**Background**

Builders of model vehicles and small robots need a standard-size hobby servo that also reports its true shaft position to their own controller. It must drop into existing servo bays and take existing horns. The maker is a components firm with its own lines and tooling. It has press, casting, plastics, machining, gear, heat-treatment and electronics shops, and buys catalogue components from regular suppliers.

**Goals**

- At 6 V: 1.52 N m at stall, 375 degrees a second unloaded, and no more than 16 W drawn.
- Work all day at 0.5 N m, such as 2.5 kg on a 20 mm horn.
- Turn 180 degrees for pulses of 500 to 2,500 microseconds, and withstand full torque at either end of travel.
- Play at the horn of at most 1.5 degrees when new. The reported position must follow the shaft within 1 degree.
- Survive a minute jammed with power on.

**Constraints**

- 100,000 a year.
- The body passes a 41.3 x 20.6 mm opening in a thin panel, and may be tilted in, cable end first. Mounting screws stand on 49.5 x 10 mm, in 4.5 mm holes.
- The output axis stands 10.2 mm from the body's cable end.
- At most 30 mm below the mounting face and 20 mm above it; at most 70 g with the lead.
- Horns have a 25-tooth socket, 5.9 mm across and 4 mm deep, and an M3 screw.
- Supply of 4.8 to 6 V. The host has 0.64 mm square pins at 2.54 mm pitch: three for supply and command, one for position. The lead is at least 250 mm long.
- Dry use, 0 to 50 °C.

---

**What the horn asks for**

Stall sets the strength: 1.52 N m on a 20 mm horn is 76 N at the horn. Work is a third of that, 2.5 x 9.81 x 0.02 = 0.49 N m. The panel opening leaves a body of 40.8 x 20.1 mm, 0.25 mm clear a side, and everything must fit in that plan.

The width admits a 17 mm motor standing upright. I choose a brushed one, 19 mm long, giving 8.2 mN m at 2.6 A and 16,600 rpm. A 12 mm can of the same length would give about half the torque, since torque goes roughly with diameter squared. Gearing it down twice as far would then halve the speed.

16,600 rpm against 375 degrees a second (62.5 rpm) asks for 265:1. With about 0.93 per mesh, four meshes pass 0.74, so the output gets 8.2 mN m x 265 x 0.74 = 1.6 N m. That is only 6% in hand.

**265:1 in a 20 mm case**

A worm would turn a motor lying flat, but at about 0.4 efficiency it leaves 0.87 N m. I stay with spur gears.

Three stages would save a gear. If the last stays at 3:1, the other two need 9.4:1 each. On 9 mm centres that is 9:85 teeth of module 0.19. The slower wheel then carries 67 N on a 2.5 mm face, and 67 / (2.5 x 0.19) with a form and notch factor of 3.1 is about 440 MPa, above brass's 310 MPa yield.

So there are four stages: 9:51 and 11:49 at module 0.3, 10:35 at 0.4 and 11:33 at 0.5. The output wheel carries 1.52 / 0.00825 = 184 N on a 4.5 mm face: 184 / (4.5 x 0.5) x 3.1 = 254 MPa at stall and 84 MPa in work. Brass roots hold that, with 310 MPa at yield and about 140 in fatigue; acetal would not. The two coarse stages have 25-degree teeth, whose roots are thicker.

A fourth axis in line, 9 mm past the motor's, would stand at 18.8 mm from the middle, almost in the end wall at 20.4. Instead gear B turns on the motor's own axis. Its wheel is a brass hat with an 8.6 mm bore, over a 7.4 mm pedestal that covers the motor pinion. Gears A and C share one centre pin. The gear deck is sunk 2 mm below the upper seam to make room for this stack.

Only wheel A is acetal: it is the fast one, it runs quietly, and its teeth see 6 N. Pinions A, B and C are hardened 42CrMo4, because their few teeth meet most often and their walls over the 2 mm pins go down to 0.4 mm. At this volume the metal gears are turned from bar and hobbed, while wheel A is moulded through a ring gate so that it shrinks round.

**Carrying the output**

The tooth force is 184 / cos 25° = 203 N. With the horn's 76 N taken at the spline's tip and bearings 9.2 mm apart, the worst directions put 146 + 53 = 199 N on the lower bearing and 57 + 129 = 186 N on the upper. These two cases exclude each other, and the two loads add up to at most about 296 N. Plain 6 mm bearings at a friction of 0.15 would take 0.15 x 296 N x 3 mm = 0.13 N m, and the output would miss its torque. Two MR106 ball bearings, good for 218 N at rest, remove nearly all of that loss. The lower one sits in a recess under the gear, its inner ring on a boss of the deck, so it costs no height.

Wheel, shaft and spline are one piece of brass. The weakest section in torsion is the 5 mm neck over the M3 thread: 1,520 x 2.5 / 53 = 71 MPa in shear.

**Knowing where the shaft is**

The potentiometer stands under the deck on the output's axis, so gear play doesn't enter its reading. Its shaft comes up through the bearing's boss. A rigid socket would force two moulded centres into line and load the potentiometer. I use a nylon Oldham key instead: it grips the blade one way and the gear's pocket the other, and, once fitted, slides about 0.15 mm each way along both. In the model the wiper still goes straight to the fourth wire, which has to change. The brown core also carries the motor's current: at 2.6 A, some 0.03 ohm of core and contact lifts the board's ground by 0.08 V, and at 3,300 / 220 = 15 mV a degree that would read as 5 degrees. Instead the firmware is to correct the wiper's reading by a curve taken from each finished servo, and to send the result as a pulse width, which the ground's shift leaves alone: 250 microseconds at mid-travel and 2 a degree either way, every half a millisecond. The host reads it as a share of that half millisecond, since both come from the board's clock: read by width alone, 1% of error in the clock would shift mid-travel by 2.5 / 2 = 1.25 degrees.

**The case**

The case has three mouldings in PA6-GF30. They hold about 10 cm³, some 14 g. Die-cast aluminium would add another 14 g and bring the servo to 74 g, over the limit. The mounting tabs, upper bearing and end stops all belong to the top case, so a blow on the stops reaches the mounting screws without crossing a seam. A 2 mm spring pin in the output wheel meets the stops at 100 degrees each way, 10 beyond the commanded travel. At 6 mm radius it pushes with 1.52 / 0.006 = 253 N, so each stop runs into the side wall.

The centre pin's upper end carries about 165 N at stall. A brass bush spreads it over the nylon.

Moulded seats scatter, so each gear seat is held in a 0.12 mm zone from the centre pin's. Small crush ribs centre the covers, potentiometer and upper bearing without play. Walls have 0.6 degrees of draft, and the middle case is cored from both ends.

The grommet stands 5 mm out of the cable end, so the body must be tilted in. From the wall just above the grommet to the far bottom corner, a square base would measure √(40.8² + 8.7²) = 41.7 mm, too much for the opening. The bevel round the base brings the longest diagonal down to 41.2 mm.

**Wiring, assembly and service**

The control board lies under the potentiometer, beside the motor. It still lacks a shunt to tell the firmware the motor's current. Because a firmware fault could leave 16 W in a jammed motor and start a fire, the board also needs a cut-out that works without the firmware, not drawn yet either. A second shunt, a comparator and a timer are to open a switch in the motor's supply after 5 seconds above 1.1 A, and it stays open until the power is taken off. More than 1.52 x 1.1 / 2.6 = 0.64 N m, moved slowly, would open it too and let the horn go slack, so the firmware is to cut the current to 0.9 A after 3 seconds above that, even while the shaft turns. Of the 0.3 ohm beside the winding, the lead takes 0.06 and shunts and switch 0.04, which leaves 0.2 for the bridge.
 Three 1.3 mm cores and a 1.0 mm feedback wire leave through one TPE grommet in the lower seam, to a three-way and a one-way socket. Motor, bearings, pins, potentiometer, sockets and screws are bought.

The motor is screwed to the deck from above. With the deck down, potentiometer, board and grommet go in, the motor's tags are soldered, and the cover is pressed on. With the deck up, gear A slides in sideways under the boss of gear B's pin before its own pin is pushed in. Then come the output gear, gear B, gear C and the top case. Four 2 x 32 screws from below clamp all three mouldings, with about 6 mm of thread in the top case. Without them the train comes apart by hand.

**Check against the brief**

- Stall torque: 1.6 N m at 20 °C, on an estimated 0.74 still to be tested. Missed at 50 °C, where the warmer copper leaves about 1.6 x 2.3 / 2.53 = 1.45 N m. It needs a motor of less resistance, with the circuit still at 2.3 ohm at 50 °C, which may cost length.
- Speed: missed by what the train's drag takes, still to be measured. 16,600 / 265 = 62.6 rpm is 375 degrees a second, with nothing in hand for the train's drag. The new motor must be wound faster by that much, at most 2%, and have neodymium magnets, which weaken by about 3% up to 50 °C: 1.6 / (1.02 x 1.03) = 1.52 N m. That leaves nothing in hand, so torque and speed are to be tested together.
- Power: missed at 0 °C as drawn. At 20 °C a stall draws 6 V / (2 + 0.3 ohm) = 2.6 A, 16 W. At 0 °C the colder winding would draw about 2.8 A, 17 W, so the firmware has to hold the motor to 2.6 A by the missing shunt. With 10 mA for the board that makes 6 x 2.61 = 15.7 W, and the limit may err by 2% at most.
- Work at 0.5 N m all day: missed by the brass flanks, and to be tested with harder ones. Flank pressure is an estimated 630 MPa in work and 1,100 at stall, where brass first yields near 520. The flanks would bed in and play grow with use, so the three brass wheels have to change to a harder metal, such as the pinions' steel, though it cuts more slowly. How hot up to 1.9 W all day makes the motor has to be worked out.
- Travel: the mechanism allows it, with 200 degrees between stops for the 180 commanded; the scaling of the pulses lies in the firmware and is to be tested.
- Full torque at the stops: to be tested. I estimate 97 MPa at a stop's root against 110 for moist nylon at 23 °C. Its lower strength at 50 °C has to be found, and the root thickened if that falls short.
- Play when new: to be tested, estimated at 0.9 degrees.
- Feedback within 1 degree: missed by the wiring as drawn, and even with the pulse at the tail of a lot; to be tested under load. I estimate 0.1 to 0.2 degrees of lost motion in an average unit, but 1.5 at three sigma. The key has to be slit to spring against blade and pocket. How far it must spring to take up their spread, and still turn the potentiometer without winding up, has to be worked out and tried. What the firmware's curve leaves of the potentiometer's own error comes on top, and so does the pulse's delay: up to 0.95 ms, or 0.4 degrees at full speed.
- A minute jammed: to be tested. The firmware cuts the current to 0.9 A after a second, which leaves 0.9² x 2.3 = 1.9 W of heat and still holds 0.5 N m. If the firmware fails, the cut-out still to come ends anything above 1.1 A after 5 seconds; just below that, 1.1² x 2.3 = 2.8 W can stay in the servo, whose heat has to be worked out too. The cut-out is to be proved by test, with the firmware's limit switched off.
- Volume: not shown. The processes suit it, but the machine hours have to be worked out; nothing here is costed.
- Opening: to be tested. Tilting leaves 0.1 mm on nominal sizes, but at 8 degrees a 1 mm panel takes up 1 x sin 8° = 0.14 mm, so the soft grommet has to give a little. If it can't, or the mouldings run long, the bevel has to start higher.
- Mounting holes, axis position, spline and horn screw: met, with 4.5 mm holes on 49.5 x 10 mm, the axis 10.2 mm from the cable end, 25 teeth on 5.9 mm and an M3 thread; the spline stands 4.1 mm clear for the 4 mm socket.
- Height: met, 27.1 mm of 30 below the mounting face and 16.9 of 20 above.
- Mass: met, 60 g of 70 with the lead.
- Supply, sockets and lead: met; the lead is about 300 mm long, for the 250 asked. At 4.8 V the speed falls to about 300 degrees a second.
- Dry use, 0 to 50 °C: no seals are needed; running at both temperatures is to be tested.

Two limits go to the user: at a stall of 1.6 N m the lower bearing has 4% in hand with a 20 mm horn, and a horn shorter than about 17 mm would overload both bearings. Torque above 0.5 N m lasts a second at standstill and 3 seconds in motion.

The model that follows doesn't have the new motor, the slit key, the harder wheels, the feedback pulse, the shunts or the cut-out yet. All hold up its release, as the servo would miss your figures. So does the test of the cut-out, since people could be hurt if it failed.

design.py (build123d, millimetres) builds the pieces and their assembly, and ends with product, the parts list, where each made piece names the folder of its shop programs. Its other words: bodies: what moves as one, the first standing still; joins: how the copies of a body hold; joints: a tree, each at 0 in the pose drawn; stops: copies that meet at the end of a range; couples: gears, screws, belts and cables; cables: drawn only; order: each copy with the way it comes from, and how far; show: about six seconds of the product at work; yearly: how many are made in a year; spec: the ratings, loads, sizes and flows of such a product; drives: what moves each axis; tools: tool points with their payload; tolerances: datums, sizes and fits that matter, by piece. Part 1 of 2:

FILE: design.py
"""Standard-size metal-gear servo with a position feedback wire."""
import math

from build123d import *


# Case, outside
LENGTH, WIDTH, CORNER_R = 40.8, 20.1, 1.0
SCREW_PROUD = 0.1  # the screw heads stand this far below the base
COVER_H, MIDDLE_H = 6.7, 20.3
LOWER_SEAM = SCREW_PROUD + COVER_H
UPPER_SEAM = LOWER_SEAM + MIDDLE_H
DRAFT = 0.6
BEVEL_H, BEVEL_ANGLE, KNEE_R, BASE_R = 2.9, 18, 3.0, 0.4  # the bevel round the base, blended into wall and base
RELIEF_R, RELIEF_H = 2.5, 1.4
SCREW_X, SCREW_Y, SCREW_HEAD = 18.0, 7.5, (3.6, 1.5)

# Top case, heights from the upper seam
SHOULDER_H, STEP_H, STEP_IN = 8.9, 9.3, 0.5
EDGE_R, FINE_R, STEEP_DRAFT = 0.25, 0.2, 3
PLATEAU_D, PLATEAU_H = 19.8, 11.2
RIDGE_W, RIDGE_BLEND_R = 18.0, 4.0
PAD_FROM, PAD_TO, PAD_H = 1.7, 14.4, 11.8
PAD_X = (PAD_FROM + PAD_TO) / 2
LABEL_L, LABEL_W, LABEL_R, LABEL_T, LABEL_PLAY = 10.8, 16.0, 0.8, 0.2, 0.2
PIN_CAP_D, END_CAP_D, END_CAP_H = 5.2, 14.0, 11.0
PANEL_X, PANEL_L, PANEL_W, PANEL_DEPTH = 18.3, 2.2, 15.2, 0.05  # a sunk panel across the shoulder
DIMPLE_D, DIMPLE_RIM_H, TOP_GATE = 1.8, 0.1, (6.0, 0)  # the dimple where the sprue stood
COLLAR_D, COLLAR_H, CROWN_D, CROWN_H, SHAFT_HOLE_D = 13.1, 12.0, 11.3, 12.7, 6.3
TAB_SPAN, TAB_T, TAB_BLEND_R = 55.0, 2.7, 0.4
MOUNT_X, MOUNT_Y, MOUNT_D, MOUNT_SLOT = 49.5, 10.0, 4.5, 2.8  # standard servo bay: holes on 49.5 x 10
RIB_T, RIB_ROOT_H, RIB_TIP_H, RIB_NOSE_R = 1.4, 4.7, 3.7, 1.0

# Case, inside
WALL, TOP_WALL, COVER_WALL, THIN_WALL = 1.2, 1.05, 1.4, 0.9
LIP_H, TOP_LIP_H, LIP_T, LIP_PLAY, REBATE_IN = 0.8, 1.2, 0.8, 0.08, 0.7
SCREW_D, SCREW_L, SCREW_HOLE_D, PILOT_D, SCREW_BOSS_R, TOP_BOSS_R = 2.0, 32, 2.2, 1.7, 2.1, 1.9
SCREW_PITCH = 0.9
LEAD_IN, INSIDE_R, ROOM = 0.2, 0.3, 0.1  # ROOM: a side, between a moulding and what lies in it
CRUSH_RIBS, CRUSH_RIB_D, CRUSH, CRUSH_LEAD = 6, 0.8, 0.03, 0.4  # round ribs that centre a piece and grip it, CRUSH a side
LIP_RIB_X, LIP_RIB_Y = 14.5, 4.4  # the lips' ribs stand near the stiff corners
DECK_Z, DECK_RIB_T, DECK_RIB_H = -2.0, 1.0, 1.6  # the gear deck is sunk below the upper seam
DECK_GATE = (1.6, 4.2)  # near the deck's middle, over the partition

# Gear train, 265 : 1 in all: (module, pinion teeth, wheel teeth, shift, pressure angle) of each stage
# Pinions are shifted out and wheels in; the two slow stages have coarse teeth of 25 degrees, and little shift
STAGE_1, STAGE_2 = (0.3, 9, 51, 0.45, 20), (0.3, 11, 49, 0.4, 20)
STAGE_3, STAGE_4 = (0.4, 10, 35, 0.15, 25), (0.5, 11, 33, 0.05, 25)
BACKLASH = 0.05  # modules off each gear's teeth
WHEEL_A_BACKLASH, WHEEL_B_BACKLASH = 0.13, 0.1  # more off the two fine wheels, which run between moulded seats; acetal also grows with heat


def centres(stage):
    return stage[0] * (stage[1] + stage[2]) / 2


def pinion(stage):
    return stage[0], stage[1], stage[3], stage[4]


def wheel(stage):
    return stage[0], stage[2], -stage[3], stage[4]


def tip_d(gear):
    module, teeth, shift, _ = gear
    return module * (teeth + 2 + 2 * shift)


OUTPUT_X = -LENGTH / 2 + 10.2
CENTRE_X = OUTPUT_X + centres(STAGE_4)
END_X = CENTRE_X + centres(STAGE_2)
MOTOR_X = CENTRE_X + centres(STAGE_1)

# Gear levels from the upper seam
FLOAT, UNIT_PLAY = 0.1, 0.02  # end play at each thrust face, and play a side in the bought units
GEAR_A_Z = DECK_Z + FLOAT
WHEEL_A_W, WHEEL_A_HUB_D, WHEEL_A_HUB_L = 1.1, 6.0, 1.4
PINION_A_L, SPIGOT_A_D, SPIGOT_A_PRESS = 1.9, 3.6, 0.02  # its teeth run on, turned down, through the wheel's hub
PINION_A_Z = GEAR_A_Z + WHEEL_A_HUB_L
WHEEL_B_Z, WHEEL_B_W, PINION_B_L = -0.1, 1.2, 3.0
HAT_D, HAT_BORE, HAT_H, HAT_CROWN, HAT_CHAMFER = 10.6, 8.6, 6.1, 1.5, 0.5
WHEEL_C_Z, WHEEL_C_W = 6.4, 2.5
PINION_B_Z = WHEEL_B_Z + HAT_H
PINION_C_Z = PINION_A_Z + PINION_A_L + FLOAT / 2
PINION_C_L = WHEEL_C_Z - PINION_C_Z
MOTOR_PINION_D, MOTOR_PINION_Z, MOTOR_PINION_L = 3.5, -2.5, 2.4  # its tips are turned down to leave a land
SPIGOT_B_D, SPIGOT_C_D, SPIGOT_PRESS = 3.0, 4.0, 0.04  # ground spigots in reamed holes
PRESS = 0.025  # interference of the motor's knurl and the spring pin
EDGE = 0.15  # chamfer of the turned blanks
CENTRE_PIN_D, CENTRE_PIN_L, CENTRE_BORE = 2.0, 15, 2.02  # gears A and C are reamed
END_PIN_D, END_PIN_L, END_BORE = CENTRE_PIN_D, 8, CENTRE_BORE  # so is gear B, whose wheel overhangs its bore
PIN_TOP, PIN_BOSS_D, CENTRE_BOSS_D = 10.8, 3.8, 4.4
BUSH_D, BUSH_L, BUSH_BORE, BUSH_PRESS = 3.5, 2.0, 2.01, 0.04  # spreads the centre pin's load in the top case
BUSH_Z = WHEEL_C_Z + WHEEL_C_W + FLOAT
PUSH_FIT, RING_PRESS = 0.02, 0.008  # play of pins and bearing on nylon, and the lower bearing's interference in brass
SEAT_POSITION = 0.12  # the zone in which each moulded seat's axis lies
PEDESTAL_D, PEDESTAL_H, PEDESTAL_ROOM_H = 7.4, 2.9, 1.8
WHEEL_A_ROOM = tip_d(wheel(STAGE_1)) / 2 + 0.3  # half the width of the lane along which gear A slides in
WHEEL_C_ROOM = tip_d(wheel(STAGE_3)) / 2 + 0.3  # the radius that the stops leave free

# Output gear, heights from the upper seam
SPLINE_D, SPLINE_TEETH, SPLINE_FROM, SPLINE_TO = 5.9, 25, 12.8, 16.9  # standard 25T servo spline: a V serration, tooth and gap alike
SPLINE_ROOT_D, SPLINE_LAND, SPLINE_CHAMFER = 5.4, 0.1, 0.45
HORN_THREAD, HORN_PITCH, HORN_DEPTH, HORN_DRILL_DEPTH, HORN_SINK_D = 3.0, 0.5, 5.0, 6.5, 4.2  # M3 horn screw
OUTPUT_Z, OUTPUT_W, OUTPUT_HUB_D, OUTPUT_HUB_Z = 1.6, 4.5, 12.0, 0.1
SHOULDER_D, NECK_D = 6.7, 5.0
BEARING, UPPER_BEARING_Z, LOWER_BEARING_Z = (6, 10, 2.5), 9.2, 0.0  # two MR106, each for 218 N at rest
JOURNAL_D, LOWER_SEAT_R = BEARING[0] - 0.01, (BEARING[1] - RING_PRESS) / 2  # the journal slides in its bearing
SEAT_PRESS = 0.015  # the upper bearing's seat, which also has crush ribs
RING_T, RING_RELIEF, SHIELD_IN = 0.55, 0.2, 0.2  # a bearing ring's wall, the room beside the ring that turns, the depth of the cage
KEY_L, KEY_W, KEY_R, KEY_H = 5.0, 4.0, 1.0, 2.0
KEY_GRIP, BLADE_GRIP, KEY_SLIDE = 0.08, 0.1, 0.2  # interference in the pocket and on the blade, and room each way along those faces
STUB_ROOM_W, STUB_ROOM_L = 1.6, 5.4  # a slot across the key's pocket, in which the stub of its gate lies either way round
KEY_Z = LOWER_BEARING_Z + BEARING[2] + RING_RELIEF
STOP_PIN_D, STOP_PIN_L, STOP_PIN_WALL, STOP_PIN_Z = 2.0, 5, 0.4, 3.1  # ISO 8752 spring pin, 2.3 across when free
STOP_R, STOP_L, STOP_T = 6.0, 6.0, 6.0
STOP_CORE_D, STOP_CORE_AT = 1.2, (2.4, -2.0)  # along the stop's face, and behind it
TRAVEL, COMMANDED = 100, 90  # degrees each way: to the stops, and for 500 to 2500 microseconds

# Motor
MOTOR_D, MOTOR_L, MOTOR_FACE_Z = 17.0, 19.0, -4.8
MOTOR_PILOT_D, MOTOR_PILOT_H, MOTOR_SHAFT_D, MOTOR_KNURL_L = 5.0, 1.2, 1.5, 2.0
MOTOR_SCREW_D, MOTOR_SCREW_L, MOTOR_SCREW_PITCH = 1.6, 5, 11.0
MOTOR_SCREW_HEAD, MOTOR_THREAD_L = (3.2, 1.3), 2.8
MOTOR_BUSH_D, MOTOR_BUSH_H, MOTOR_EDGE_R, MOTOR_TAG = 5.6, 1.2, 0.6, (1.6, 0.3)
AIR_GAP, WINDING_H, COMMUTATOR_D, COMMUTATOR_L = 0.3, 1.2, 3.2, 2.8
ARMATURE_D, ARMATURE_TOP, ARMATURE_L, MOTOR_END_T = 11.6, -5.0, 8.0, 3.2
MOTOR_TAG_Y, MOTOR_TAG_H, MOTOR_WIRE_D, PARTITION_H = 5.5, 1.5, 1.0, 10.5

# Potentiometer
POT_D, POT_H, POT_RING_H, POT_SHAFT_D, POT_BLADE_T = 13.0, 5.5, 3.0, 3.0, 1.6
POT_EAR_R, POT_EAR_ANGLE, POT_EAR_T, POT_SCREW_L = 8.7, 30, 0.8, 5
POT_BORE_L, POT_TAG, POT_TAG_X, POT_TAG_PITCH, POT_TAG_H = 4.5, (0.3, 1.2), -4.5, 2.5, 2.0
POT_WIRE_D, POT_LOOP_X = 0.6, -5.5
POT_Z = DECK_Z - WALL
POT_EAR = (POT_EAR_R * math.cos(math.radians(POT_EAR_ANGLE)), POT_EAR_R * math.sin(math.radians(POT_EAR_ANGLE)))

# Control board
BOARD_X, BOARD_L, BOARD_W, BOARD_T, BOARD_NOTCH = -8.9, 19.6, 17.0, 1.0, 3.2
BOARD_Z = 3.6  # its underside, from the lower seam
LEAD_PAD_X, LEAD_PAD_PITCH, FEEDBACK_PAD_X = -4.6, 1.5, -1.6  # solder pads, from the board's middle
POT_PAD_X, POT_PAD_PITCH, MOTOR_PAD_X, MOTOR_PAD_Y = -7.8, 2.0, 8.2, 7.0
LEDGE_PITCH, LEDGE_T, LEDGE_W, LEDGE_Y, POST_L, POST_W = 11.0, 0.9, 1.3, 7.7, 2.4, 1.1

# Grommet, heights from the lower seam
GROMMET_L, GROMMET_W, GROMMET_TIP_W, GROMMET_LOW, GROMMET_HIGH, GROMMET_TIP_HIGH = 5.0, 6.4, 5.8, -3.0, 1.7, 1.1
FLANGE_T, FLANGE_OUT, ARCH_H, ARCH_LEAN, MOUTH_L = 0.9, 0.3, 0.9, 0.15, 2.0
NECK_W, NECK_LOW, NECK_HIGH, NECK_SQUEEZE = 5.6, -2.7, 0.9, 0.2
CORE_D, FEEDBACK_D = 1.3, 1.0
RIBBON_Z = -0.45
WAIST_Z = -1.35  # where the grommet is widest
FEEDBACK_Z = RIBBON_Z - (CORE_D + FEEDBACK_D) / 2
LEAD_Z = RIBBON_Z - FEEDBACK_D / 2  # the middle of all four wires

# Lead: about 300 long, wound into a hank that leans beside the case
HANK = Plane(origin=(-39.7, -11.4, 18.1), x_dir=(4, -3, 0), z_dir=(-3, -4, -2.4))
RIBBON_HANK = [  # angle, radius, height and lay of the ribbon's middle: three turns, then twice round the bundle and out through its eye
    (256, 13.0, -3.2, 0), (228, 11.1, -1.1, 0), (200, 11.0, -0.2, 0),
    *((170 - 30 * k, 11.1 + 0.1 * k, 0, 0) for k in range(32)),
    (288, 14.8, 0.1, 0), (264, 15.7, -1.2, -20), (246, 14.6, -4.2, -65), (229, 11.4, -4.9, -110), (214, 7.9, -2.7, -155),
    (203, 7.5, 1.3, -200), (195, 10.2, 4.3, -245), (187, 14.3, 4.3, -295), (178, 17.0, 1.4, -345), (167, 16.7, -2.4, -390),
    (155, 13.8, -4.6, -435), (140, 10.0, -4.5, -480), (116, 6.6, -2.6, -510)]
FEEDBACK_HANK = [  # the green wire lies behind the ribbon, and ends in a loose loop
    (256, 14.6, -3.4), (228, 12.4, -2.9), (200, 11.0, -2.6),
    *((170 - 30 * k, 10.6 + 0.11 * k, -2.5) for k in range(31)),
    (320, 12.8, -3.3), (288, 9.4, -3.6), (270, 4.8, -2.2), (60, 0.8, 0.5), (100, 5.2, 3.6), (135, 9.4, 5.8), (134, 13.8, 5.4), (124, 16.0, 2.8),
    (112, 15.8, -1.2), (103, 13.0, -4.0), (92, 9.2, -4.3), (66, 5.6, -2.4)]
SOCKET_PITCH, SOCKET_L, SOCKET_T, SOCKET_GRIP_L = 2.54, 14.0, 2.6, 5.0  # sockets for 0.64 square pins at 2.54 pitch
SOCKET_ROOM, CONTACT_W, CONTACT_BOX_L, CONTACT_L, SOCKET_FRONT = 1.7, 1.6, 4.4, 11.5, 0.8
SOCKET_PIN, SOCKET_KEY, LATCH_L, LATCH_W, WINDOW_L = 0.64, 0.6, 3.0, 1.2, 5.0
THREE_WAY = Plane(origin=(-41.7, -22.0, 26.4), x_dir=(-40, 3, -5.66), z_dir=(-2, -11.2, 8.2))
ONE_WAY = Plane(origin=(-36.2, -16.3, 20.4), x_dir=(0, 7.6, -9.8), z_dir=(6.8, -9.8, -7.6))

CORNERS = [(sx * SCREW_X, sy * SCREW_Y) for sx in (-1, 1) for sy in (-1, 1)]
FLIP = Location((0, 0, 0), (180, 0, 0))
BELOW = (Align.CENTER, Align.CENTER, Align.MAX)
ABOVE = (Align.CENTER, Align.CENTER, Align.MIN)


def level(z):
    return Plane.XY.offset(z)


def lean(height):
    """How far a drafted wall leans in over that height."""
    return height * math.tan(math.radians(DRAFT))


def outline(inset):
    """The case's plan, drawn in by inset."""
    with BuildSketch(mode=Mode.PRIVATE) as plan:
        RectangleRounded(LENGTH - 2 * inset, WIDTH - 2 * inset, max(CORNER_R - inset, 0.5))
    return plan.sketch


def corner_bosses(inset, r=SCREW_BOSS_R):
    """The four screw bosses, each run out into its corner as far as inset from the outside."""
    reach = 6
    with BuildSketch(mode=Mode.PRIVATE) as plan:
        with GridLocations(2 * (SCREW_X - r) + reach, 2 * (SCREW_Y - r) + reach, 2, 2):
            RectangleRounded(reach, reach, r)
        add(outline(inset), mode=Mode.INTERSECT)
    return plan.sketch


def teeth(gear, tip=None, backlash=BACKLASH):
    """An involute spur gear's outline, with a tooth on +x."""
    module, count, shift, pressure_angle = gear
    alpha = math.radians(pressure_angle)
    pitch_r = module * count / 2
    base_r, root_r, tip_r = pitch_r * math.cos(alpha), pitch_r - module * (1.25 - shift), (tip or tip_d(gear)) / 2
    thickness = module * (math.pi / 2 + 2 * shift * math.tan(alpha) - backlash)

    def half(r):
        a = math.acos(min(base_r / r, 1))
        return thickness / (2 * pitch_r) + math.tan(alpha) - alpha - math.tan(a) + a

    def point(r, angle):
        return r * math.cos(angle), r * math.sin(angle)

    foot_r = max(base_r, root_r)
    radii = [foot_r + (tip_r - foot_r) * (k / 4) ** 1.5 for k in range(5)]
    step = 2 * math.pi / count
    with BuildLine(mode=Mode.PRIVATE) as tooth:
        for side in (-1, 1):
            Spline([point(r, side * half(r)) for r in radii])
            if foot_r > root_r:
                Line(point(root_r, side * half(foot_r)), point(foot_r, side * half(foot_r)))
        ThreePointArc(point(tip_r, -half(tip_r)), point(tip_r, 0), point(tip_r, half(tip_r)))
        ThreePointArc(point(root_r, half(foot_r)), point(root_r, step / 2), point(root_r, step - half(foot_r)))
    return Face(Wire([edge.rotate(Axis.Z, 360 * k / count) for k in range(count) for edge in tooth.edges()]))


def section(points):
    """A half section through (radius, z) points, to revolve about z."""
    with BuildSketch(Plane.XZ, mode=Mode.PRIVATE) as half:
        with BuildLine():
            Polyline(points, close=True)
        make_face()
    return half.sketch


def edges_at(part, z):
    return part.edges().filter_by(lambda e: abs(e.bounding_box().min.Z - z) < 1e-3 and abs(e.bounding_box().max.Z - z) < 1e-3)


def rim_at(part, z):
    """The outer edges of the upward or downward faces at that height."""
    return [e for f in part.faces().filter_by(Plane.XY) if abs(f.center().Z - z) < 1e-3 for e in f.outer_wire().edges()]


def roots_at(part, z):
    """The edges along which something stands on the face at that height."""
    return [e for f in part.faces().filter_by(Plane.XY) if abs(f.center().Z - z) < 1e-3 for wire in f.inner_wires() for e in wire.edges()]


def dimple():
    """What the drill that takes off a sprue leaves below z = 0."""
    r = DIMPLE_D / 2
    with BuildPart(mode=Mode.PRIVATE) as hollow:
        revolve(section([(0, 0), (r, 0), (r, -DIMPLE_RIM_H), (0, -DIMPLE_RIM_H - r * math.tan(math.radians(31)))]), Axis.Z)
    return hollow.part


def room(wall, ceiling):
    """The drafted room inside a case part, with its ceiling's edge rounded."""
    with BuildPart(mode=Mode.PRIVATE) as air:
        extrude(outline(wall), ceiling, taper=DRAFT)
        fillet(rim_at(air, ceiling), INSIDE_R)
    return air.part


def crush_rib(height):
    """A round rib that stands on z = 0 and ends in a lead-in."""
    r = CRUSH_RIB_D / 2
    with BuildPart(mode=Mode.PRIVATE) as rib:
        revolve(section([(0, 0), (r, 0), (r, height - CRUSH_LEAD), (r - LEAD_IN, height), (0, height)]), Axis.Z)
    return rib.part


def lip_ribs(inset, z):
    """The places of a lip's eight ribs, which press on a wall that lies inset from the outside."""
    inset += CRUSH_RIB_D / 2 - CRUSH
    return [(sx * x, sy * y, z) for x, y in ((LIP_RIB_X, WIDTH / 2 - inset), (LENGTH / 2 - inset, LIP_RIB_Y)) for sx in (-1, 1) for sy in (-1, 1)]


def make_top_case():
    """Gear housing with the mounting tabs. Origin: the middle of the upper seam."""
    roof, low_roof = PLATEAU_H - WALL, STEP_H - WALL
    _, seat_d, seat_w = BEARING
    with BuildPart() as case:
        # walls, shoulder and its fine step
        extrude(outline(0), SHOULDER_H, taper=DRAFT)
        fillet(rim_at(case, SHOULDER_H), FINE_R)
        with BuildSketch(level(SHOULDER_H)):
            add(outline(STEP_IN))
        extrude(amount=STEP_H - SHOULDER_H, taper=DRAFT)
        fillet(rim_at(case, STEP_H), EDGE_R)
        with Locations((PANEL_X, 0, STEP_H)):
            Box(PANEL_L, PANEL_W, PANEL_DEPTH, align=BELOW, mode=Mode.SUBTRACT)
        # mounting tabs, with holes that open to their ends
        with BuildPart() as tabs:
            with BuildSketch():
                RectangleRounded(TAB_SPAN, WIDTH, CORNER_R)
                with GridLocations(MOUNT_X, MOUNT_Y, 2, 2):
                    Circle(MOUNT_D / 2, mode=Mode.SUBTRACT)
                with GridLocations(TAB_SPAN, MOUNT_Y, 2, 2):
                    Rectangle(TAB_SPAN - MOUNT_X, MOUNT_SLOT, mode=Mode.SUBTRACT)
            extrude(amount=TAB_T, taper=DRAFT)
            fillet(rim_at(tabs, TAB_T), FINE_R)
        # a blend at each tab's root
        with BuildPart() as blend:
            extrude(outline(0), 2 * TAB_T, taper=DRAFT)
            extrude(outline(-0.6), TAB_T)
            fillet(roots_at(blend, TAB_T), TAB_BLEND_R)
            with Locations((0, 0, TAB_T / 2)):
                Box(TAB_SPAN, WIDTH - 2 * EDGE_R, TAB_T, align=ABOVE, mode=Mode.INTERSECT)
        # a sloping rib on each tab, its back rounded
        with BuildPart() as ribs:
            with BuildSketch(Plane.XZ) as side:
                root, end, foot = LENGTH / 2 - STEP_IN, TAB_SPAN / 2 - FINE_R, TAB_T - 0.5
                Polygon((root, foot), (end, foot), (end - 0.3, RIB_TIP_H), (root, RIB_ROOT_H), align=None)
                fillet(side.vertices().sort_by(Axis.Y)[2], RIB_NOSE_R)
            extrude(amount=RIB_T / 2, both=True)
            draft(ribs.faces().filter_by(Plane.XZ), level(TAB_T), 2)
            fillet(ribs.edges().filter_by(lambda e: abs(e.center().Y) > FINE_R and e.center().Z > foot + 0.1 and e.center().X > root + 0.1), FINE_R)
            mirror(about=Plane.YZ)
        # round cap over the end gear
        with BuildSketch(level(SHOULDER_H)):
            with Locations((END_X, 0)):
                Circle(END_CAP_D / 2)
        extrude(amount=END_CAP_H - SHOULDER_H, taper=DRAFT)
        fillet(rim_at(case, END_CAP_H), EDGE_R)
        fillet(ShapeList(roots_at(case, STEP_H)).filter_by(GeomType.CIRCLE), FINE_R)
        # plateau over the output gear, blended into the ridge behind it
        with BuildPart() as plateau:
            with BuildSketch(level(low_roof)) as plan:
                with Locations((OUTPUT_X, 0)):
                    Circle(PLATEAU_D / 2)
                    Rectangle(PAD_FROM + 1 - OUTPUT_X, RIDGE_W - 0.1, align=(Align.MIN, Align.CENTER))
                fillet(plan.vertices().filter_by_position(Axis.X, OUTPUT_X + 1, CENTRE_X), RIDGE_BLEND_R)
            extrude(amount=PLATEAU_H - low_roof)
            draft(plateau.faces().filter_by(Plane.XY, reverse=True), level(low_roof), DRAFT)
            fillet(rim_at(plateau, PLATEAU_H), EDGE_R)
        # label pad, with the cap over the centre pin
        with BuildPart() as pad:
            with BuildSketch(level(SHOULDER_H)):
                with Locations((PAD_X, 0)):
                    RectangleRounded(PAD_TO - PAD_FROM, RIDGE_W, 0.3)
                with Locations((CENTRE_X + PIN_CAP_D / 2, 0)):
                    SlotCenterToCenter(PIN_CAP_D, PIN_CAP_D)
            extrude(amount=PAD_H - SHOULDER_H, taper=DRAFT)
            fillet(rim_at(pad, PAD_H), FINE_R)
        # a blend at the foot of each, which runs out at the step's edge
        for block in (plateau, pad):
            with BuildPart() as foot:
                extrude(outline(-1), STEP_H)
                add(block.part)
                fillet(roots_at(foot, STEP_H), FINE_R)
                with BuildSketch(level(SHOULDER_H)):
                    add(outline(STEP_IN + EDGE_R + 0.02))
                extrude(amount=1, mode=Mode.INTERSECT)
        # recess for the label, which hides the gate
        with BuildSketch(level(PAD_H - LABEL_T)):
            with Locations((PAD_X, 0)):
                RectangleRounded(LABEL_L + LABEL_PLAY, LABEL_W + LABEL_PLAY, LABEL_R)
        extrude(amount=LABEL_T, mode=Mode.SUBTRACT)
        with Locations((*TOP_GATE, PAD_H - LABEL_T)):
            add(dimple(), mode=Mode.SUBTRACT)
        # stepped collar
        for d, low, high in ((COLLAR_D, PLATEAU_H, COLLAR_H), (CROWN_D, COLLAR_H, CROWN_H)):
            with BuildSketch(level(low)):
                with Locations((OUTPUT_X, 0)):
                    Circle(d / 2)
            extrude(amount=high - low, taper=STEEP_DRAFT)
            fillet([*rim_at(case, high), *roots_at(case, low)], FINE_R)
        # gear room
        with BuildPart(mode=Mode.SUBTRACT):
            add(room(TOP_WALL, low_roof))
            with BuildSketch(level(low_roof - INSIDE_R)):
                with Locations((OUTPUT_X, 0)):
                    Circle(PLATEAU_D / 2 - WALL)
                    Rectangle(PAD_TO - WALL - OUTPUT_X, RIDGE_W - 2 * WALL, align=(Align.MIN, Align.CENTER))
                with Locations((END_X, 0)):
                    Circle(END_CAP_D / 2 - WALL)
            extrude(amount=roof - low_roof + INSIDE_R, taper=DRAFT)
            # two stops for the output gear's pin stand in it: each runs round wheel C into the side wall, and is cored against sink marks
            with BuildSketch(level(roof)):
                with Locations((OUTPUT_X, 0)):
                    with PolarLocations(seat_d / 2 + 0.2, 1, 180 - TRAVEL):
                        with Locations((0, -STOP_PIN_D / 2)):
                            Rectangle(STOP_L, STOP_T, align=(Align.MIN, Align.MAX))
                            with Locations(STOP_CORE_AT):
                                Circle(STOP_CORE_D / 2, mode=Mode.SUBTRACT)
                with Locations((CENTRE_X, 0)):
                    Circle(WHEEL_C_ROOM, mode=Mode.SUBTRACT)
                mirror(about=Plane.XZ)
            extrude(amount=OUTPUT_Z + OUTPUT_W + 0.3 - roof, taper=DRAFT, mode=Mode.SUBTRACT)
        # screw bosses
        with BuildSketch(level(low_roof)):
            add(corner_bosses(TOP_WALL / 2, TOP_BOSS_R))
        extrude(amount=-low_roof, taper=DRAFT)
        with Locations(CORNERS):
            Cone(PILOT_D / 2 + lean(4), PILOT_D / 2 - lean(4), low_roof, align=ABOVE, mode=Mode.SUBTRACT)
            Cone(SCREW_HOLE_D / 2, PILOT_D / 2, 0.4, align=ABOVE, mode=Mode.SUBTRACT)
        # bearing seat, with room beside the inner ring
        with Locations((OUTPUT_X, 0, UPPER_BEARING_Z)):
            Cone(seat_d / 2 + TOP_WALL, seat_d / 2 + WALL, roof - UPPER_BEARING_Z, align=ABOVE)
            Cylinder((seat_d - SEAT_PRESS) / 2, seat_w, align=ABOVE, mode=Mode.SUBTRACT)
            Cone(seat_d / 2 + LEAD_IN, (seat_d - SEAT_PRESS) / 2, LEAD_IN, align=ABOVE, mode=Mode.SUBTRACT)
            Cylinder(seat_d / 2 - RING_T - 0.2, seat_w + RING_RELIEF / 2, align=ABOVE, mode=Mode.SUBTRACT)
            Cylinder(SHAFT_HOLE_D / 2, CROWN_H, align=ABOVE, mode=Mode.SUBTRACT)
        with Locations((OUTPUT_X, 0, UPPER_BEARING_Z + 2 * LEAD_IN)):
            with PolarLocations(seat_d / 2 + CRUSH_RIB_D / 2 - CRUSH, CRUSH_RIBS):
                Cylinder(CRUSH_RIB_D / 2, seat_w - 2 * LEAD_IN, align=ABOVE)
        # sockets for the centre pin's bush and for the end pin
        for x, z, d, boss_d, floor in (
                (CENTRE_X, BUSH_Z + FLOAT, BUSH_D, BUSH_D + 2 * WALL, BUSH_Z + BUSH_L),
                (END_X, PINION_B_Z + PINION_B_L + FLOAT, END_PIN_D + PUSH_FIT, PIN_BOSS_D, PIN_TOP + FLOAT)):
            with Locations((x, 0, z)):
                Cone(boss_d / 2 - 0.1, boss_d / 2, roof - z, align=ABOVE)
                Cylinder(d / 2, floor - z, align=ABOVE, mode=Mode.SUBTRACT)
                Cone(d / 2 + EDGE, d / 2, EDGE, align=ABOVE, mode=Mode.SUBTRACT)
    return case.part


def grommet_notch(squeeze=0):
    """The notch in the end wall, as seen along x; with squeeze, the grommet's neck that it presses onto the lead."""
    low, high = NECK_LOW - squeeze, NECK_HIGH + squeeze
    with BuildSketch(Plane.YZ.offset(-LENGTH / 2 - 1), mode=Mode.PRIVATE) as notch:
        Polygon((-NECK_W / 2, 0), (-NECK_W / 2 + 0.1, low), (NECK_W / 2 - 0.1, low), (NECK_W / 2, 0), (NECK_W / 2 - 0.05, high), (-NECK_W / 2 + 0.05, high), align=None)
    return notch.sketch


def make_middle_case():
    """Motor and electronics housing, closed by the gear deck. Origin: the middle of the lower seam."""
    seam, deck, ceiling, motor_face = (MIDDLE_H + z for z in (0, DECK_Z, POT_Z, MOTOR_FACE_Z))
    bore, boss_top, rim_in = BEARING[0], seam + LOWER_BEARING_Z + BEARING[2] - FLOAT, TOP_WALL + LIP_PLAY + LIP_T
    with BuildPart() as case:
        extrude(outline(0), seam, taper=DRAFT)
        # the deck, sunk within a rim
        with BuildSketch(level(seam)):
            add(outline(rim_in))
            add(corner_bosses(0), mode=Mode.SUBTRACT)
        extrude(amount=DECK_Z, taper=DRAFT, mode=Mode.SUBTRACT)
        with Locations((*DECK_GATE, deck)):
            add(dimple(), mode=Mode.SUBTRACT)
        # room, and the rebate for the cover's lip
        add(room(WALL, ceiling), mode=Mode.SUBTRACT)
        with BuildSketch(level(ceiling)):
            add(corner_bosses(WALL / 2, SCREW_BOSS_R + 0.05))
        extrude(amount=LIP_H - ceiling, taper=DRAFT)
        extrude(outline(REBATE_IN), LIP_H, taper=DRAFT, mode=Mode.SUBTRACT)
        extrude(grommet_notch(), 2.6, dir=(1, 0, 0), mode=Mode.SUBTRACT)
        # curved partition round the motor
        with BuildPart():
            with Locations((MOTOR_X, 0, ceiling)):
                inner_r = MOTOR_D / 2 + ROOM
                Cone(inner_r + WALL - lean(PARTITION_H), inner_r + WALL, PARTITION_H, align=BELOW)
                Cone(inner_r + lean(PARTITION_H), inner_r, PARTITION_H, align=BELOW, mode=Mode.SUBTRACT)
            with BuildSketch(level(ceiling)):
                with Locations((MOTOR_X - 3, 0)):
                    Rectangle(MOTOR_D, WIDTH - WALL, align=(Align.MAX, Align.CENTER))
            extrude(amount=-PARTITION_H, taper=DRAFT, mode=Mode.INTERSECT)
        # motor seat, and the boss under the centre pin
        with BuildSketch(level(ceiling)):
            with Locations((MOTOR_X, 0)):
                Circle(PEDESTAL_D / 2)
                SlotCenterToCenter(MOTOR_SCREW_PITCH, PIN_BOSS_D, rotation=90)
            with Locations((CENTRE_X, 0)):
                Circle(CENTRE_BOSS_D / 2)
        extrude(amount=motor_face - ceiling, taper=DRAFT)
        # potentiometer pocket, whose ribs centre the body and hold it all round, and its screw boss
        pot_screw = (OUTPUT_X + POT_EAR[0], POT_EAR[1])
        with Locations((OUTPUT_X, 0, ceiling)):
            Cone(POT_D / 2 + ROOM + THIN_WALL, POT_D / 2 + ROOM + THIN_WALL + lean(POT_RING_H), POT_RING_H, align=BELOW)
        with Locations((*pot_screw, ceiling)):
            Cone(SCREW_D, SCREW_D + lean(POT_H), POT_H - POT_EAR_T, align=BELOW)
        with Locations((OUTPUT_X, 0, ceiling)):
            Cone(POT_D / 2 + ROOM + lean(POT_H), POT_D / 2 + ROOM, POT_H, align=BELOW, mode=Mode.SUBTRACT)
            with PolarLocations(POT_D / 2 + CRUSH_RIB_D / 2 - CRUSH, CRUSH_RIBS, POT_EAR_ANGLE):
                add(FLIP * crush_rib(POT_RING_H))
        with Locations((*pot_screw, ceiling - POT_H + POT_EAR_T)):
            Cone(PILOT_D / 2 + lean(2.5), PILOT_D / 2 - lean(2.5), POT_SCREW_L - 0.2, align=ABOVE, mode=Mode.SUBTRACT)
        # ledges for the board, each with a rib that grips its edge
        with BuildSketch(level(BOARD_Z + BOARD_T)):
            with Locations((BOARD_X, 0)):
                with GridLocations(LEDGE_PITCH, 2 * LEDGE_Y + LEDGE_W, 2, 2):
                    Rectangle(LEDGE_T, LEDGE_W)
        extrude(amount=ceiling - BOARD_Z - BOARD_T, taper=-DRAFT)
        with Locations((BOARD_X, 0, BOARD_Z + BOARD_T)):
            with GridLocations(LEDGE_PITCH, BOARD_W + CRUSH_RIB_D - 2 * CRUSH, 2, 2):
                add(FLIP * crush_rib(2 * BOARD_T))
        # two ribs that keep the board off the motor
        with BuildSketch(level(BOARD_Z - BOARD_T / 2)):
            with Locations((BOARD_X + BOARD_L / 2 + 2 * ROOM + LEDGE_T / 2, 0)):
                with GridLocations(0, 2 * LEDGE_Y + LEDGE_W, 1, 2):
                    Rectangle(LEDGE_T, LEDGE_W)
        extrude(amount=ceiling - BOARD_Z + BOARD_T / 2, taper=-DRAFT)
        # lip for the top case, open where gear A slides in; its ribs centre the top case without play
        with BuildSketch(level(seam)):
            add(outline(TOP_WALL + LIP_PLAY))
            add(outline(rim_in), mode=Mode.SUBTRACT)
            add(corner_bosses(0), mode=Mode.SUBTRACT)
            with Locations((CENTRE_X, 0)):
                Rectangle(2 * WHEEL_A_ROOM, WIDTH, align=(Align.CENTER, Align.MAX), mode=Mode.SUBTRACT)
        extrude(amount=TOP_LIP_H)
        with Locations(lip_ribs(TOP_WALL, seam)):
            add(crush_rib(TOP_LIP_H))
        # shoulder for the lower bearing, and the pedestal over the motor pinion
        for x, d, high in ((OUTPUT_X, bore + 2 * RING_T, LOWER_BEARING_Z - FLOAT), (MOTOR_X, PEDESTAL_D, PEDESTAL_H)):
            with BuildSketch(level(deck)):
                with Locations((x, 0)):
                    Circle(d / 2)
                with Locations((CENTRE_X, 0)):
                    Rectangle(2 * WHEEL_A_ROOM, WIDTH, mode=Mode.SUBTRACT)
            extrude(amount=high - DECK_Z, taper=DRAFT)
        # the lower bearing's boss, tied to the rim by three ribs
        with BuildSketch(level(deck)):
            with Locations((OUTPUT_X, 0)):
                Rectangle(DECK_RIB_T, WIDTH - 2 * WALL)
                Rectangle(OUTPUT_X + LENGTH / 2 - WALL, DECK_RIB_T, align=(Align.MAX, Align.CENTER))
        extrude(amount=DECK_RIB_H, taper=DRAFT)
        with Locations((OUTPUT_X, 0, deck)):
            Cylinder((bore - PUSH_FIT) / 2, boss_top - deck, align=ABOVE)
        chamfer(rim_at(case, boss_top), LEAD_IN)
        with Locations((OUTPUT_X, 0, ceiling)):
            Cone(POT_SHAFT_D / 2 + ROOM + lean(boss_top - ceiling), POT_SHAFT_D / 2 + ROOM, boss_top - ceiling, align=ABOVE, mode=Mode.SUBTRACT)
        # the end pin's boss, over the motor's pilot bore
        hat_seat = PINION_B_Z - HAT_CROWN - FLOAT
        with Locations((END_X, 0, seam + PEDESTAL_ROOM_H)):
            Cone(PIN_BOSS_D / 2, PIN_BOSS_D / 2 - lean(4), hat_seat - PEDESTAL_ROOM_H, align=ABOVE)
        with Locations((MOTOR_X, 0, motor_face)):
            Cone(MOTOR_PILOT_D / 2 + 0.03, MOTOR_PILOT_D / 2 - 0.04, PEDESTAL_ROOM_H - MOTOR_FACE_Z, align=ABOVE, mode=Mode.SUBTRACT)
        # pin sockets
        for x, mouth, pin_d, pin_l in ((CENTRE_X, DECK_Z, CENTRE_PIN_D, CENTRE_PIN_L), (END_X, hat_seat, END_PIN_D, END_PIN_L)):
            with Locations((x, 0, seam + mouth)):
                Cylinder((pin_d + PUSH_FIT) / 2, mouth - PIN_TOP + pin_l, align=BELOW, mode=Mode.SUBTRACT)
                Cone((pin_d + PUSH_FIT) / 2, pin_d / 2 + EDGE, EDGE, align=BELOW, mode=Mode.SUBTRACT)
        # motor screws
        with Locations((MOTOR_X, 0, deck)):
            with GridLocations(0, MOTOR_SCREW_PITCH, 1, 2):
                Cylinder(MOTOR_SCREW_D / 2 + 0.1, deck - motor_face, align=BELOW, mode=Mode.SUBTRACT)
        # case screws: cored from both ends
        with Locations(*[(x, y, seam / 2) for x, y in CORNERS]):
            Cone(SCREW_HOLE_D / 2, SCREW_HOLE_D / 2 + lean(seam / 2), seam / 2, align=ABOVE, mode=Mode.SUBTRACT)
            Cone(SCREW_HOLE_D / 2 + lean(seam / 2), SCREW_HOLE_D / 2, seam / 2, align=BELOW, mode=Mode.SUBTRACT)
    return case.part


def tub(inset, top, bottom):
    """A drafted block with sharp corners, bevelled toward its base."""
    knee = BEVEL_H - COVER_H
    with BuildPart(mode=Mode.PRIVATE) as block:
        with BuildSketch(level(top)):
            Rectangle(LENGTH - 2 * inset, WIDTH - 2 * inset)
        extrude(amount=knee - top, taper=DRAFT)
        extrude(block.faces().sort_by(Axis.Z)[0], knee - bottom, taper=BEVEL_ANGLE)
        fillet(edges_at(block, knee), KNEE_R)
        fillet(edges_at(block, bottom), BASE_R)
    return block.part


def make_bottom_cover():
    """Origin: the middle of the lower seam."""
    floor, screw_seat, reach = WALL - COVER_H, RELIEF_H - COVER_H, 8
    with BuildPart() as cover:
        add(tub(0, 0, -COVER_H))
        # corner reliefs for the screw heads, and the corners rounded down to them
        with BuildSketch(level(screw_seat)):
            with GridLocations(2 * (SCREW_X - RELIEF_R) + reach, 2 * (SCREW_Y - RELIEF_R) + reach, 2, 2):
                RectangleRounded(reach, reach, RELIEF_R)
        extrude(amount=-RELIEF_H, taper=-STEEP_DRAFT, mode=Mode.SUBTRACT)
        fillet(cover.edges().filter_by(lambda e: abs(e.center().X) > SCREW_X + 1.5 and abs(e.center().Y) > SCREW_Y + 1.5), CORNER_R)
        # lip, with ribs that keep the cover on until it is screwed; room and screw bosses
        extrude(outline(REBATE_IN + LIP_PLAY), LIP_H, taper=DRAFT)
        with Locations(lip_ribs(REBATE_IN, 0)):
            add(crush_rib(LIP_H))
        with BuildPart(mode=Mode.SUBTRACT):
            add(tub(COVER_WALL, LIP_H, floor))
            with BuildSketch(level(LIP_H)):
                add(corner_bosses(0))
            extrude(amount=floor - LIP_H, taper=-DRAFT, mode=Mode.SUBTRACT)
            with Locations(*[(x, y, floor) for x, y in CORNERS]):
                Cone(RELIEF_R + WALL, RELIEF_R + THIN_WALL, RELIEF_H, align=ABOVE, mode=Mode.SUBTRACT)
        # two posts that shut the board in under its ledges without bending it
        with BuildSketch(level(floor)):
            with Locations((BOARD_X, 0)):
                with GridLocations(0, 2 * LEDGE_Y + POST_W - 0.2, 1, 2):
                    Rectangle(POST_L, POST_W)
        extrude(amount=BOARD_Z - 2 * ROOM - floor, taper=DRAFT)
        extrude(grommet_notch(), 2.8, dir=(1, 0, 0), mode=Mode.SUBTRACT)
        with Locations(*[(x, y, LIP_H) for x, y in CORNERS]):
            Cone(SCREW_HOLE_D / 2, SCREW_HOLE_D / 2 + lean(COVER_H), COVER_H, align=BELOW, mode=Mode.SUBTRACT)
    return cover.part


def make_label():
    with BuildPart() as label:
        with BuildSketch():
            RectangleRounded(LABEL_L, LABEL_W, LABEL_R)
        extrude(amount=LABEL_T)
    return label.part


def arch(x, width, low, high):
    """The grommet's section at x: flat below, arched above."""
    with BuildSketch(Plane.YZ.offset(x), mode=Mode.PRIVATE) as face:
        with BuildLine():
            y, eaves = width / 2 - ARCH_LEAN, high - ARCH_H
            Polyline((-y, eaves), (-width / 2, WAIST_Z), (-y, low), (y, low), (width / 2, WAIST_Z), (y, eaves))
            ThreePointArc((y, eaves), (0, high), (-y, eaves))
        make_face()
    return face.sketch


def flange(x, out):
    return arch(x, GROMMET_W + 2 * out, GROMMET_LOW - out, GROMMET_HIGH + out)


def lead_bore():
    """The section of the four wires, which the grommet grips."""
    with BuildSketch(Plane.YZ.offset(COVER_WALL + 1 + FLANGE_T), mode=Mode.PRIVATE) as bore:
        with Locations((0, RIBBON_Z)):
            SlotOverall(3 * CORE_D, CORE_D)
        with Locations((0, (RIBBON_Z + FEEDBACK_Z) / 2)):
            SlotCenterToCenter(RIBBON_Z - FEEDBACK_Z, FEEDBACK_D, rotation=90)
    return bore.sketch


def make_grommet():
    """Origin: on the outside of the end wall, in the lower seam."""
    inner = COVER_WALL + 0.1
    with BuildPart() as grommet:
        loft([arch(-FLANGE_T, GROMMET_W, GROMMET_LOW, GROMMET_HIGH), arch(-GROMMET_L, GROMMET_TIP_W, GROMMET_LOW + 0.1, GROMMET_TIP_HIGH)], ruled=True)
        # the outer flange slopes up to the nose
        loft([flange(0, FLANGE_OUT), flange(FLANGE_OUT - FLANGE_T, FLANGE_OUT), flange(-FLANGE_T, 0)], ruled=True)
        extrude(flange(inner, FLANGE_OUT), FLANGE_T, dir=(1, 0, 0))
        extrude(grommet_notch(NECK_SQUEEZE).moved(Location((LENGTH / 2 + 1, 0, 0))), inner, dir=(1, 0, 0))
        extrude(lead_bore(), 2 * GROMMET_L, dir=(-1, 0, 0), mode=Mode.SUBTRACT)
        with BuildSketch(Plane.YZ.offset(-GROMMET_L)):
            with Locations((0, LEAD_Z)):
                RectangleRounded(3 * CORE_D + 0.6, CORE_D + FEEDBACK_D + 0.4, 0.9)
        extrude(amount=MOUTH_L, taper=1, mode=Mode.SUBTRACT)
    return grommet.part


def output_profile():
    """The output gear's blank from the spline's tip down to the hub, as (radius, z) from the upper seam."""
    top, wheel_r, journal_r = OUTPUT_Z + OUTPUT_W, tip_d(wheel(STAGE_4)) / 2, JOURNAL_D / 2
    shoulder, journal_end = UPPER_BEARING_Z - FLOAT, UPPER_BEARING_Z + BEARING[2] + 2 * FLOAT
    return [
        (SPLINE_D / 2 - SPLINE_CHAMFER, SPLINE_TO), (SPLINE_D / 2, SPLINE_TO - SPLINE_CHAMFER), (SPLINE_D / 2, SPLINE_FROM),
        (NECK_D / 2, SPLINE_FROM), (NECK_D / 2, journal_end), (journal_r - EDGE, journal_end), (journal_r, journal_end - EDGE),
        (journal_r, shoulder), (SHOULDER_D / 2, shoulder), (SHOULDER_D / 2, top),
        (wheel_r - EDGE, top), (wheel_r, top - EDGE), (wheel_r, OUTPUT_Z + EDGE), (wheel_r - EDGE, OUTPUT_Z),
        (OUTPUT_HUB_D / 2, OUTPUT_Z), (OUTPUT_HUB_D / 2, OUTPUT_HUB_Z + EDGE), (OUTPUT_HUB_D / 2 - EDGE, OUTPUT_HUB_Z)]

def spline_points():
    """The spline's outline: straight flanks between a land at each tip and each root."""
    step, tip, root = 2 * math.pi / SPLINE_TEETH, SPLINE_LAND / SPLINE_D, SPLINE_LAND / SPLINE_ROOT_D
    tooth = ((SPLINE_ROOT_D / 2, -root), (SPLINE_ROOT_D / 2, root), (SPLINE_D / 2, step / 2 - tip), (SPLINE_D / 2, step / 2 + tip))
    return [(r * math.cos(k * step + a), r * math.sin(k * step + a)) for k in range(SPLINE_TEETH) for r, a in tooth]


def cut_teeth(gear, low, high, backlash=BACKLASH):
    """Hobs the blank that is being built between two heights."""
    with BuildSketch(level(low), mode=Mode.PRIVATE) as gaps:
        Circle(tip_d(gear) / 2 + 1)
        add(teeth(gear, tip_d(gear) + 0.02, backlash), mode=Mode.SUBTRACT)
    extrude(gaps.sketch, high - low, dir=(0, 0, 1), mode=Mode.SUBTRACT)


def make_output_gear():
    """Wheel, shaft and spline in one. Origin: on the axis, in the upper seam."""
    seat_r, seat_top = LOWER_SEAT_R, LOWER_BEARING_Z + BEARING[2]
    relief_r = BEARING[1] / 2 - RING_T
    with BuildPart() as gear:
        # blank, with the lower bearing's seat
        recess = [(seat_r + LEAD_IN, OUTPUT_HUB_Z), (seat_r, OUTPUT_HUB_Z + LEAD_IN), (seat_r, seat_top), (relief_r, seat_top), (relief_r, KEY_Z), (0, KEY_Z)]
        revolve(section([(0, SPLINE_TO), *output_profile(), *recess]), Axis.Z)
        cut_teeth(wheel(STAGE_4), OUTPUT_Z, OUTPUT_Z + OUTPUT_W)
        with BuildSketch(level(SPLINE_FROM)):
            Circle(SPLINE_D)
            Polygon(*spline_points(), align=None, mode=Mode.SUBTRACT)
        extrude(amount=SPLINE_TO - SPLINE_FROM, mode=Mode.SUBTRACT)
        # thread for the horn screw
        core_r = (HORN_THREAD - HORN_PITCH) / 2
        revolve(section([
            (0, SPLINE_TO), (HORN_SINK_D / 2, SPLINE_TO), (HORN_THREAD / 2, SPLINE_TO - (HORN_SINK_D - HORN_THREAD) / 2), (HORN_THREAD / 2, SPLINE_TO - HORN_DEPTH),
            (core_r, SPLINE_TO - HORN_DEPTH), (core_r, SPLINE_TO - HORN_DRILL_DEPTH), (0, SPLINE_TO - HORN_DRILL_DEPTH - core_r * math.tan(math.radians(31)))]), Axis.Z, mode=Mode.SUBTRACT)
        # pocket for the key, and the stop pin's hole
        with BuildSketch(level(KEY_Z)):
            RectangleRounded(KEY_L, KEY_W + 2 * KEY_SLIDE, KEY_R)
            SlotOverall(STUB_ROOM_L, STUB_ROOM_W, rotation=90)
        extrude(amount=KEY_H, mode=Mode.SUBTRACT)
        with Locations((-STOP_R, 0, STOP_PIN_Z)):
            Cylinder(STOP_PIN_D / 2, STOP_PIN_L, align=ABOVE, mode=Mode.SUBTRACT)
            Cone(0, STOP_PIN_D / 2, STOP_PIN_D / 2 * math.tan(math.radians(31)), align=BELOW, mode=Mode.SUBTRACT)
    return gear.part


def make_key():
    # an Oldham disc: it slides along the potentiometer's blade and across the gear's pocket, and turns without play
    with BuildPart() as key:
        with BuildSketch():
            RectangleRounded(KEY_L + KEY_GRIP, KEY_W, KEY_R)
            Rectangle(POT_SHAFT_D + 2 * KEY_SLIDE, POT_BLADE_T - BLADE_GRIP, mode=Mode.SUBTRACT)
        extrude(amount=KEY_H)
        chamfer(rim_at(key, KEY_H), LEAD_IN)
    return key.part


def pinion_profile(tip, length, spigot_d=0, spigot_l=0):
    """A pinion's blank as (radius, z), from the end of its spigot down to z = 0."""
    r, s, end = tip / 2, spigot_d / 2, length + spigot_l
    top = [(s - EDGE, end), (s, end - EDGE), (s, length), (r, length)] if spigot_d else [(r - EDGE, end), (r, end - EDGE)]
    return [*top, (r, EDGE), (r - EDGE, 0)]


def turned_pinion(gear, tip, length, bore, spigot_d=0, spigot_l=0):
    end, mouth = length + spigot_l, EDGE / 2
    with BuildPart() as part:
        revolve(section([(bore / 2, end - mouth), (bore / 2 + mouth, end), *pinion_profile(tip, length, spigot_d, spigot_l), (bore / 2, 0)]), Axis.Z)
        cut_teeth(gear, 0, end)
    return part.part


def make_motor_pinion():
    # pressed over the motor's knurl, flush with the shaft's end
    return turned_pinion(pinion(STAGE_1), MOTOR_PINION_D, MOTOR_PINION_L, MOTOR_SHAFT_D)


def make_pinion_a():
    # its turned-down teeth key wheel A, which stops on their shoulder; runs greased on the centre pin
    return turned_pinion(pinion(STAGE_2), tip_d(pinion(STAGE_2)), PINION_A_L, CENTRE_BORE, SPIGOT_A_D, WHEEL_A_HUB_L)


def make_pinion_b():
    # pressed into the crown of wheel B; runs greased on the end pin
    return turned_pinion(pinion(STAGE_3), tip_d(pinion(STAGE_3)), PINION_B_L, END_BORE, SPIGOT_B_D + SPIGOT_PRESS, HAT_CROWN)


def make_pinion_c():
    # pressed into wheel C; runs greased on the centre pin
    return turned_pinion(pinion(STAGE_4), tip_d(pinion(STAGE_4)), PINION_C_L, CENTRE_BORE, SPIGOT_C_D + SPIGOT_PRESS, WHEEL_C_W)


def make_wheel_a():
    # the fast wheel, in acetal to run quietly; its hub lies between the deck and the pinion's shoulder
    with BuildPart() as part:
        with BuildSketch(level(WHEEL_A_HUB_L)):
            add(teeth(wheel(STAGE_1), backlash=WHEEL_A_BACKLASH))
        extrude(amount=-WHEEL_A_W)
        Cylinder(WHEEL_A_HUB_D / 2, WHEEL_A_HUB_L, align=ABOVE)
        with BuildSketch():
            add(teeth(pinion(STAGE_2), tip=SPIGOT_A_D).scale(1 - SPIGOT_A_PRESS / SPIGOT_A_D, about=(0, 0, 0)))
        extrude(amount=WHEEL_A_HUB_L, mode=Mode.SUBTRACT)
    return part.part


def make_wheel_b():
    # a hat that clears the pedestal
    r, bore_r, under = tip_d(wheel(STAGE_2)) / 2, SPIGOT_B_D / 2, HAT_H - HAT_CROWN
    with BuildPart() as part:
        revolve(section([
            (bore_r, HAT_H - LEAD_IN), (bore_r + LEAD_IN, HAT_H), (HAT_D / 2 - HAT_CHAMFER, HAT_H), (HAT_D / 2, HAT_H - HAT_CHAMFER), (HAT_D / 2, WHEEL_B_W),
            (r, WHEEL_B_W), (r, 0), (HAT_BORE / 2 + EDGE, 0), (HAT_BORE / 2, EDGE), (HAT_BORE / 2, under), (bore_r, under)]), Axis.Z)
        cut_teeth(wheel(STAGE_2), 0, WHEEL_B_W, WHEEL_B_BACKLASH)
    return part.part


def make_wheel_c():
    # turns over the output wheel
    r, bore_r = tip_d(wheel(STAGE_3)) / 2, SPIGOT_C_D / 2
    with BuildPart() as part:
        revolve(section([(bore_r, WHEEL_C_W), (r, WHEEL_C_W), (r, 0), (bore_r + LEAD_IN, 0), (bore_r, LEAD_IN)]), Axis.Z)
        cut_teeth(wheel(STAGE_3), 0, WHEEL_C_W)
    return part.part


def make_bush():
    # pressed into the top case; it carries the centre pin and is gear C's thrust face
    r = (BUSH_D + BUSH_PRESS) / 2
    with BuildPart() as bush:
        revolve(section([(BUSH_BORE / 2, BUSH_L), (r - EDGE, BUSH_L), (r, BUSH_L - EDGE), (r, EDGE), (r - EDGE, 0), (BUSH_BORE / 2 + EDGE, 0), (BUSH_BORE / 2, EDGE)]), Axis.Z)
    return bush.part


def make_board():
    # the bare board, notched for two of the screw bosses; it is fitted with its H-bridge toward the cover
    with BuildPart() as board:
        with BuildSketch() as plan:
            Rectangle(BOARD_L, BOARD_W)
            with Locations((-BOARD_L / 2, 0)):
                with GridLocations(0, BOARD_W, 1, 2):
                    RectangleRounded(2 * BOARD_NOTCH, 2 * BOARD_NOTCH, 1.0, mode=Mode.SUBTRACT)
        extrude(amount=BOARD_T)
    return board.part


def make_inner_ring():
    # the ring on the shaft
    bore, _, width = BEARING
    with BuildPart() as ring:
        Cylinder(bore / 2 + RING_T, width, align=ABOVE)
        Hole(bore / 2)
        chamfer(ring.edges().filter_by(GeomType.CIRCLE).group_by(SortBy.RADIUS)[0], EDGE)
    return ring.part


def make_outer_ring():
    # the outer ring with its balls and their cage
    bore, outside, width = BEARING
    inner, land, r = bore / 2 + RING_T + 2 * UNIT_PLAY, outside / 2 - RING_T, outside / 2
    with BuildPart() as ring:
        revolve(section([
            (inner, SHIELD_IN), (land, SHIELD_IN), (land, 0), (r - EDGE, 0), (r, EDGE), (r, width - EDGE), (r - EDGE, width),
            (land, width), (land, width - SHIELD_IN), (inner, width - SHIELD_IN)]), Axis.Z)
    return ring.part


def make_pin(d, length):
    # dowel pin
    with BuildPart() as pin:
        Cylinder(d / 2, length, align=ABOVE)
        chamfer(pin.edges().filter_by(GeomType.CIRCLE), d / 10)
    return pin.part


def make_stop_pin():
    # spring pin, closed up by its hole, with its slot away from both stops
    with BuildPart() as pin:
        add(make_pin(STOP_PIN_D + PRESS, STOP_PIN_L))
        Hole(STOP_PIN_D / 2 - STOP_PIN_WALL)
        Box(STOP_PIN_D, STOP_PIN_WALL / 4, STOP_PIN_L, align=(Align.MIN, Align.CENTER, Align.MIN), mode=Mode.SUBTRACT)
    return pin.part


def make_screw(d, length, head_d, head_h):
    """Pan head with a cross recess. Origin: under the head; the shank points to -z."""
    with BuildPart() as screw:
        Cylinder(head_d / 2, head_h, align=ABOVE)
        fillet(edges_at(screw, head_h), head_h * 0.55)
        revolve(section([(0, 0), (d / 2, 0), (d / 2, LEAD_IN - length), (d / 2 - LEAD_IN, -length), (0, -length)]), Axis.Z)
        for turn in (0, 90):
            with BuildSketch(Plane.XZ.rotated((0, 0, turn))):
                Polygon((-d * 0.5, head_h), (-d * 0.15, head_h * 0.3), (d * 0.15, head_h * 0.3), (d * 0.5, head_h), align=None)
            extrude(amount=d * 0.11, both=True, mode=Mode.SUBTRACT)
    return screw.part


def make_motor_can():
    # can, magnets and end bell, about the middle of the front face
    with BuildPart() as can:
        Cylinder(MOTOR_D / 2, MOTOR_L, align=BELOW)
        fillet(edges_at(can, 0), MOTOR_EDGE_R)
        Cylinder(MOTOR_PILOT_D / 2, MOTOR_PILOT_H, align=ABOVE)
        chamfer(edges_at(can, MOTOR_PILOT_H), 0.3)
        with Locations((0, 0, -MOTOR_L)):
            Cylinder(MOTOR_BUSH_D / 2, MOTOR_BUSH_H, align=BELOW)
            with GridLocations(0, 2 * MOTOR_TAG_Y, 1, 2):
                Box(*MOTOR_TAG, MOTOR_TAG_H, align=BELOW)
        fillet(edges_at(can, -MOTOR_L - MOTOR_BUSH_H), MOTOR_EDGE_R)
        with Locations((0, 0, MOTOR_PILOT_H)):
            Cylinder(MOTOR_SHAFT_D / 2 + UNIT_PLAY, MOTOR_L + MOTOR_PILOT_H, align=BELOW, mode=Mode.SUBTRACT)
        with Locations((0, 0, -MOTOR_END_T)):
            Cylinder(ARMATURE_D / 2 + AIR_GAP, MOTOR_L - MOTOR_END_T - 1.5, align=BELOW, mode=Mode.SUBTRACT)
        with GridLocations(0, MOTOR_SCREW_PITCH, 1, 2):
            Cylinder(MOTOR_SCREW_D / 2, MOTOR_THREAD_L, align=BELOW, mode=Mode.SUBTRACT)
    return can.part


def make_motor_rotor():
    # shaft with its knurl, three-pole armature and commutator
    with BuildPart() as shaft:
        tip = MOTOR_PINION_Z + MOTOR_PINION_L - MOTOR_FACE_Z
        with Locations((0, 0, tip)):
            Cylinder(MOTOR_SHAFT_D / 2, tip + MOTOR_L - FLOAT, align=BELOW)
        chamfer(edges_at(shaft, tip), EDGE)
        with Locations((0, 0, tip - MOTOR_PINION_L)):
            Cylinder(MOTOR_SHAFT_D / 2 + PRESS, MOTOR_KNURL_L, align=ABOVE)
        with BuildSketch(level(ARMATURE_TOP)):
            Circle(ARMATURE_D / 2)
            with PolarLocations(ARMATURE_D / 2, 3):
                Rectangle(4, 1.2, mode=Mode.SUBTRACT)
        extrude(amount=-ARMATURE_L)
        with Locations((0, 0, ARMATURE_TOP + WINDING_H)):
            Cylinder(ARMATURE_D / 2 - 1.5, ARMATURE_L + 2 * WINDING_H, align=BELOW)
            Cylinder(COMMUTATOR_D / 2, ARMATURE_L + 2 * WINDING_H + COMMUTATOR_L, align=BELOW)
    return shaft.part
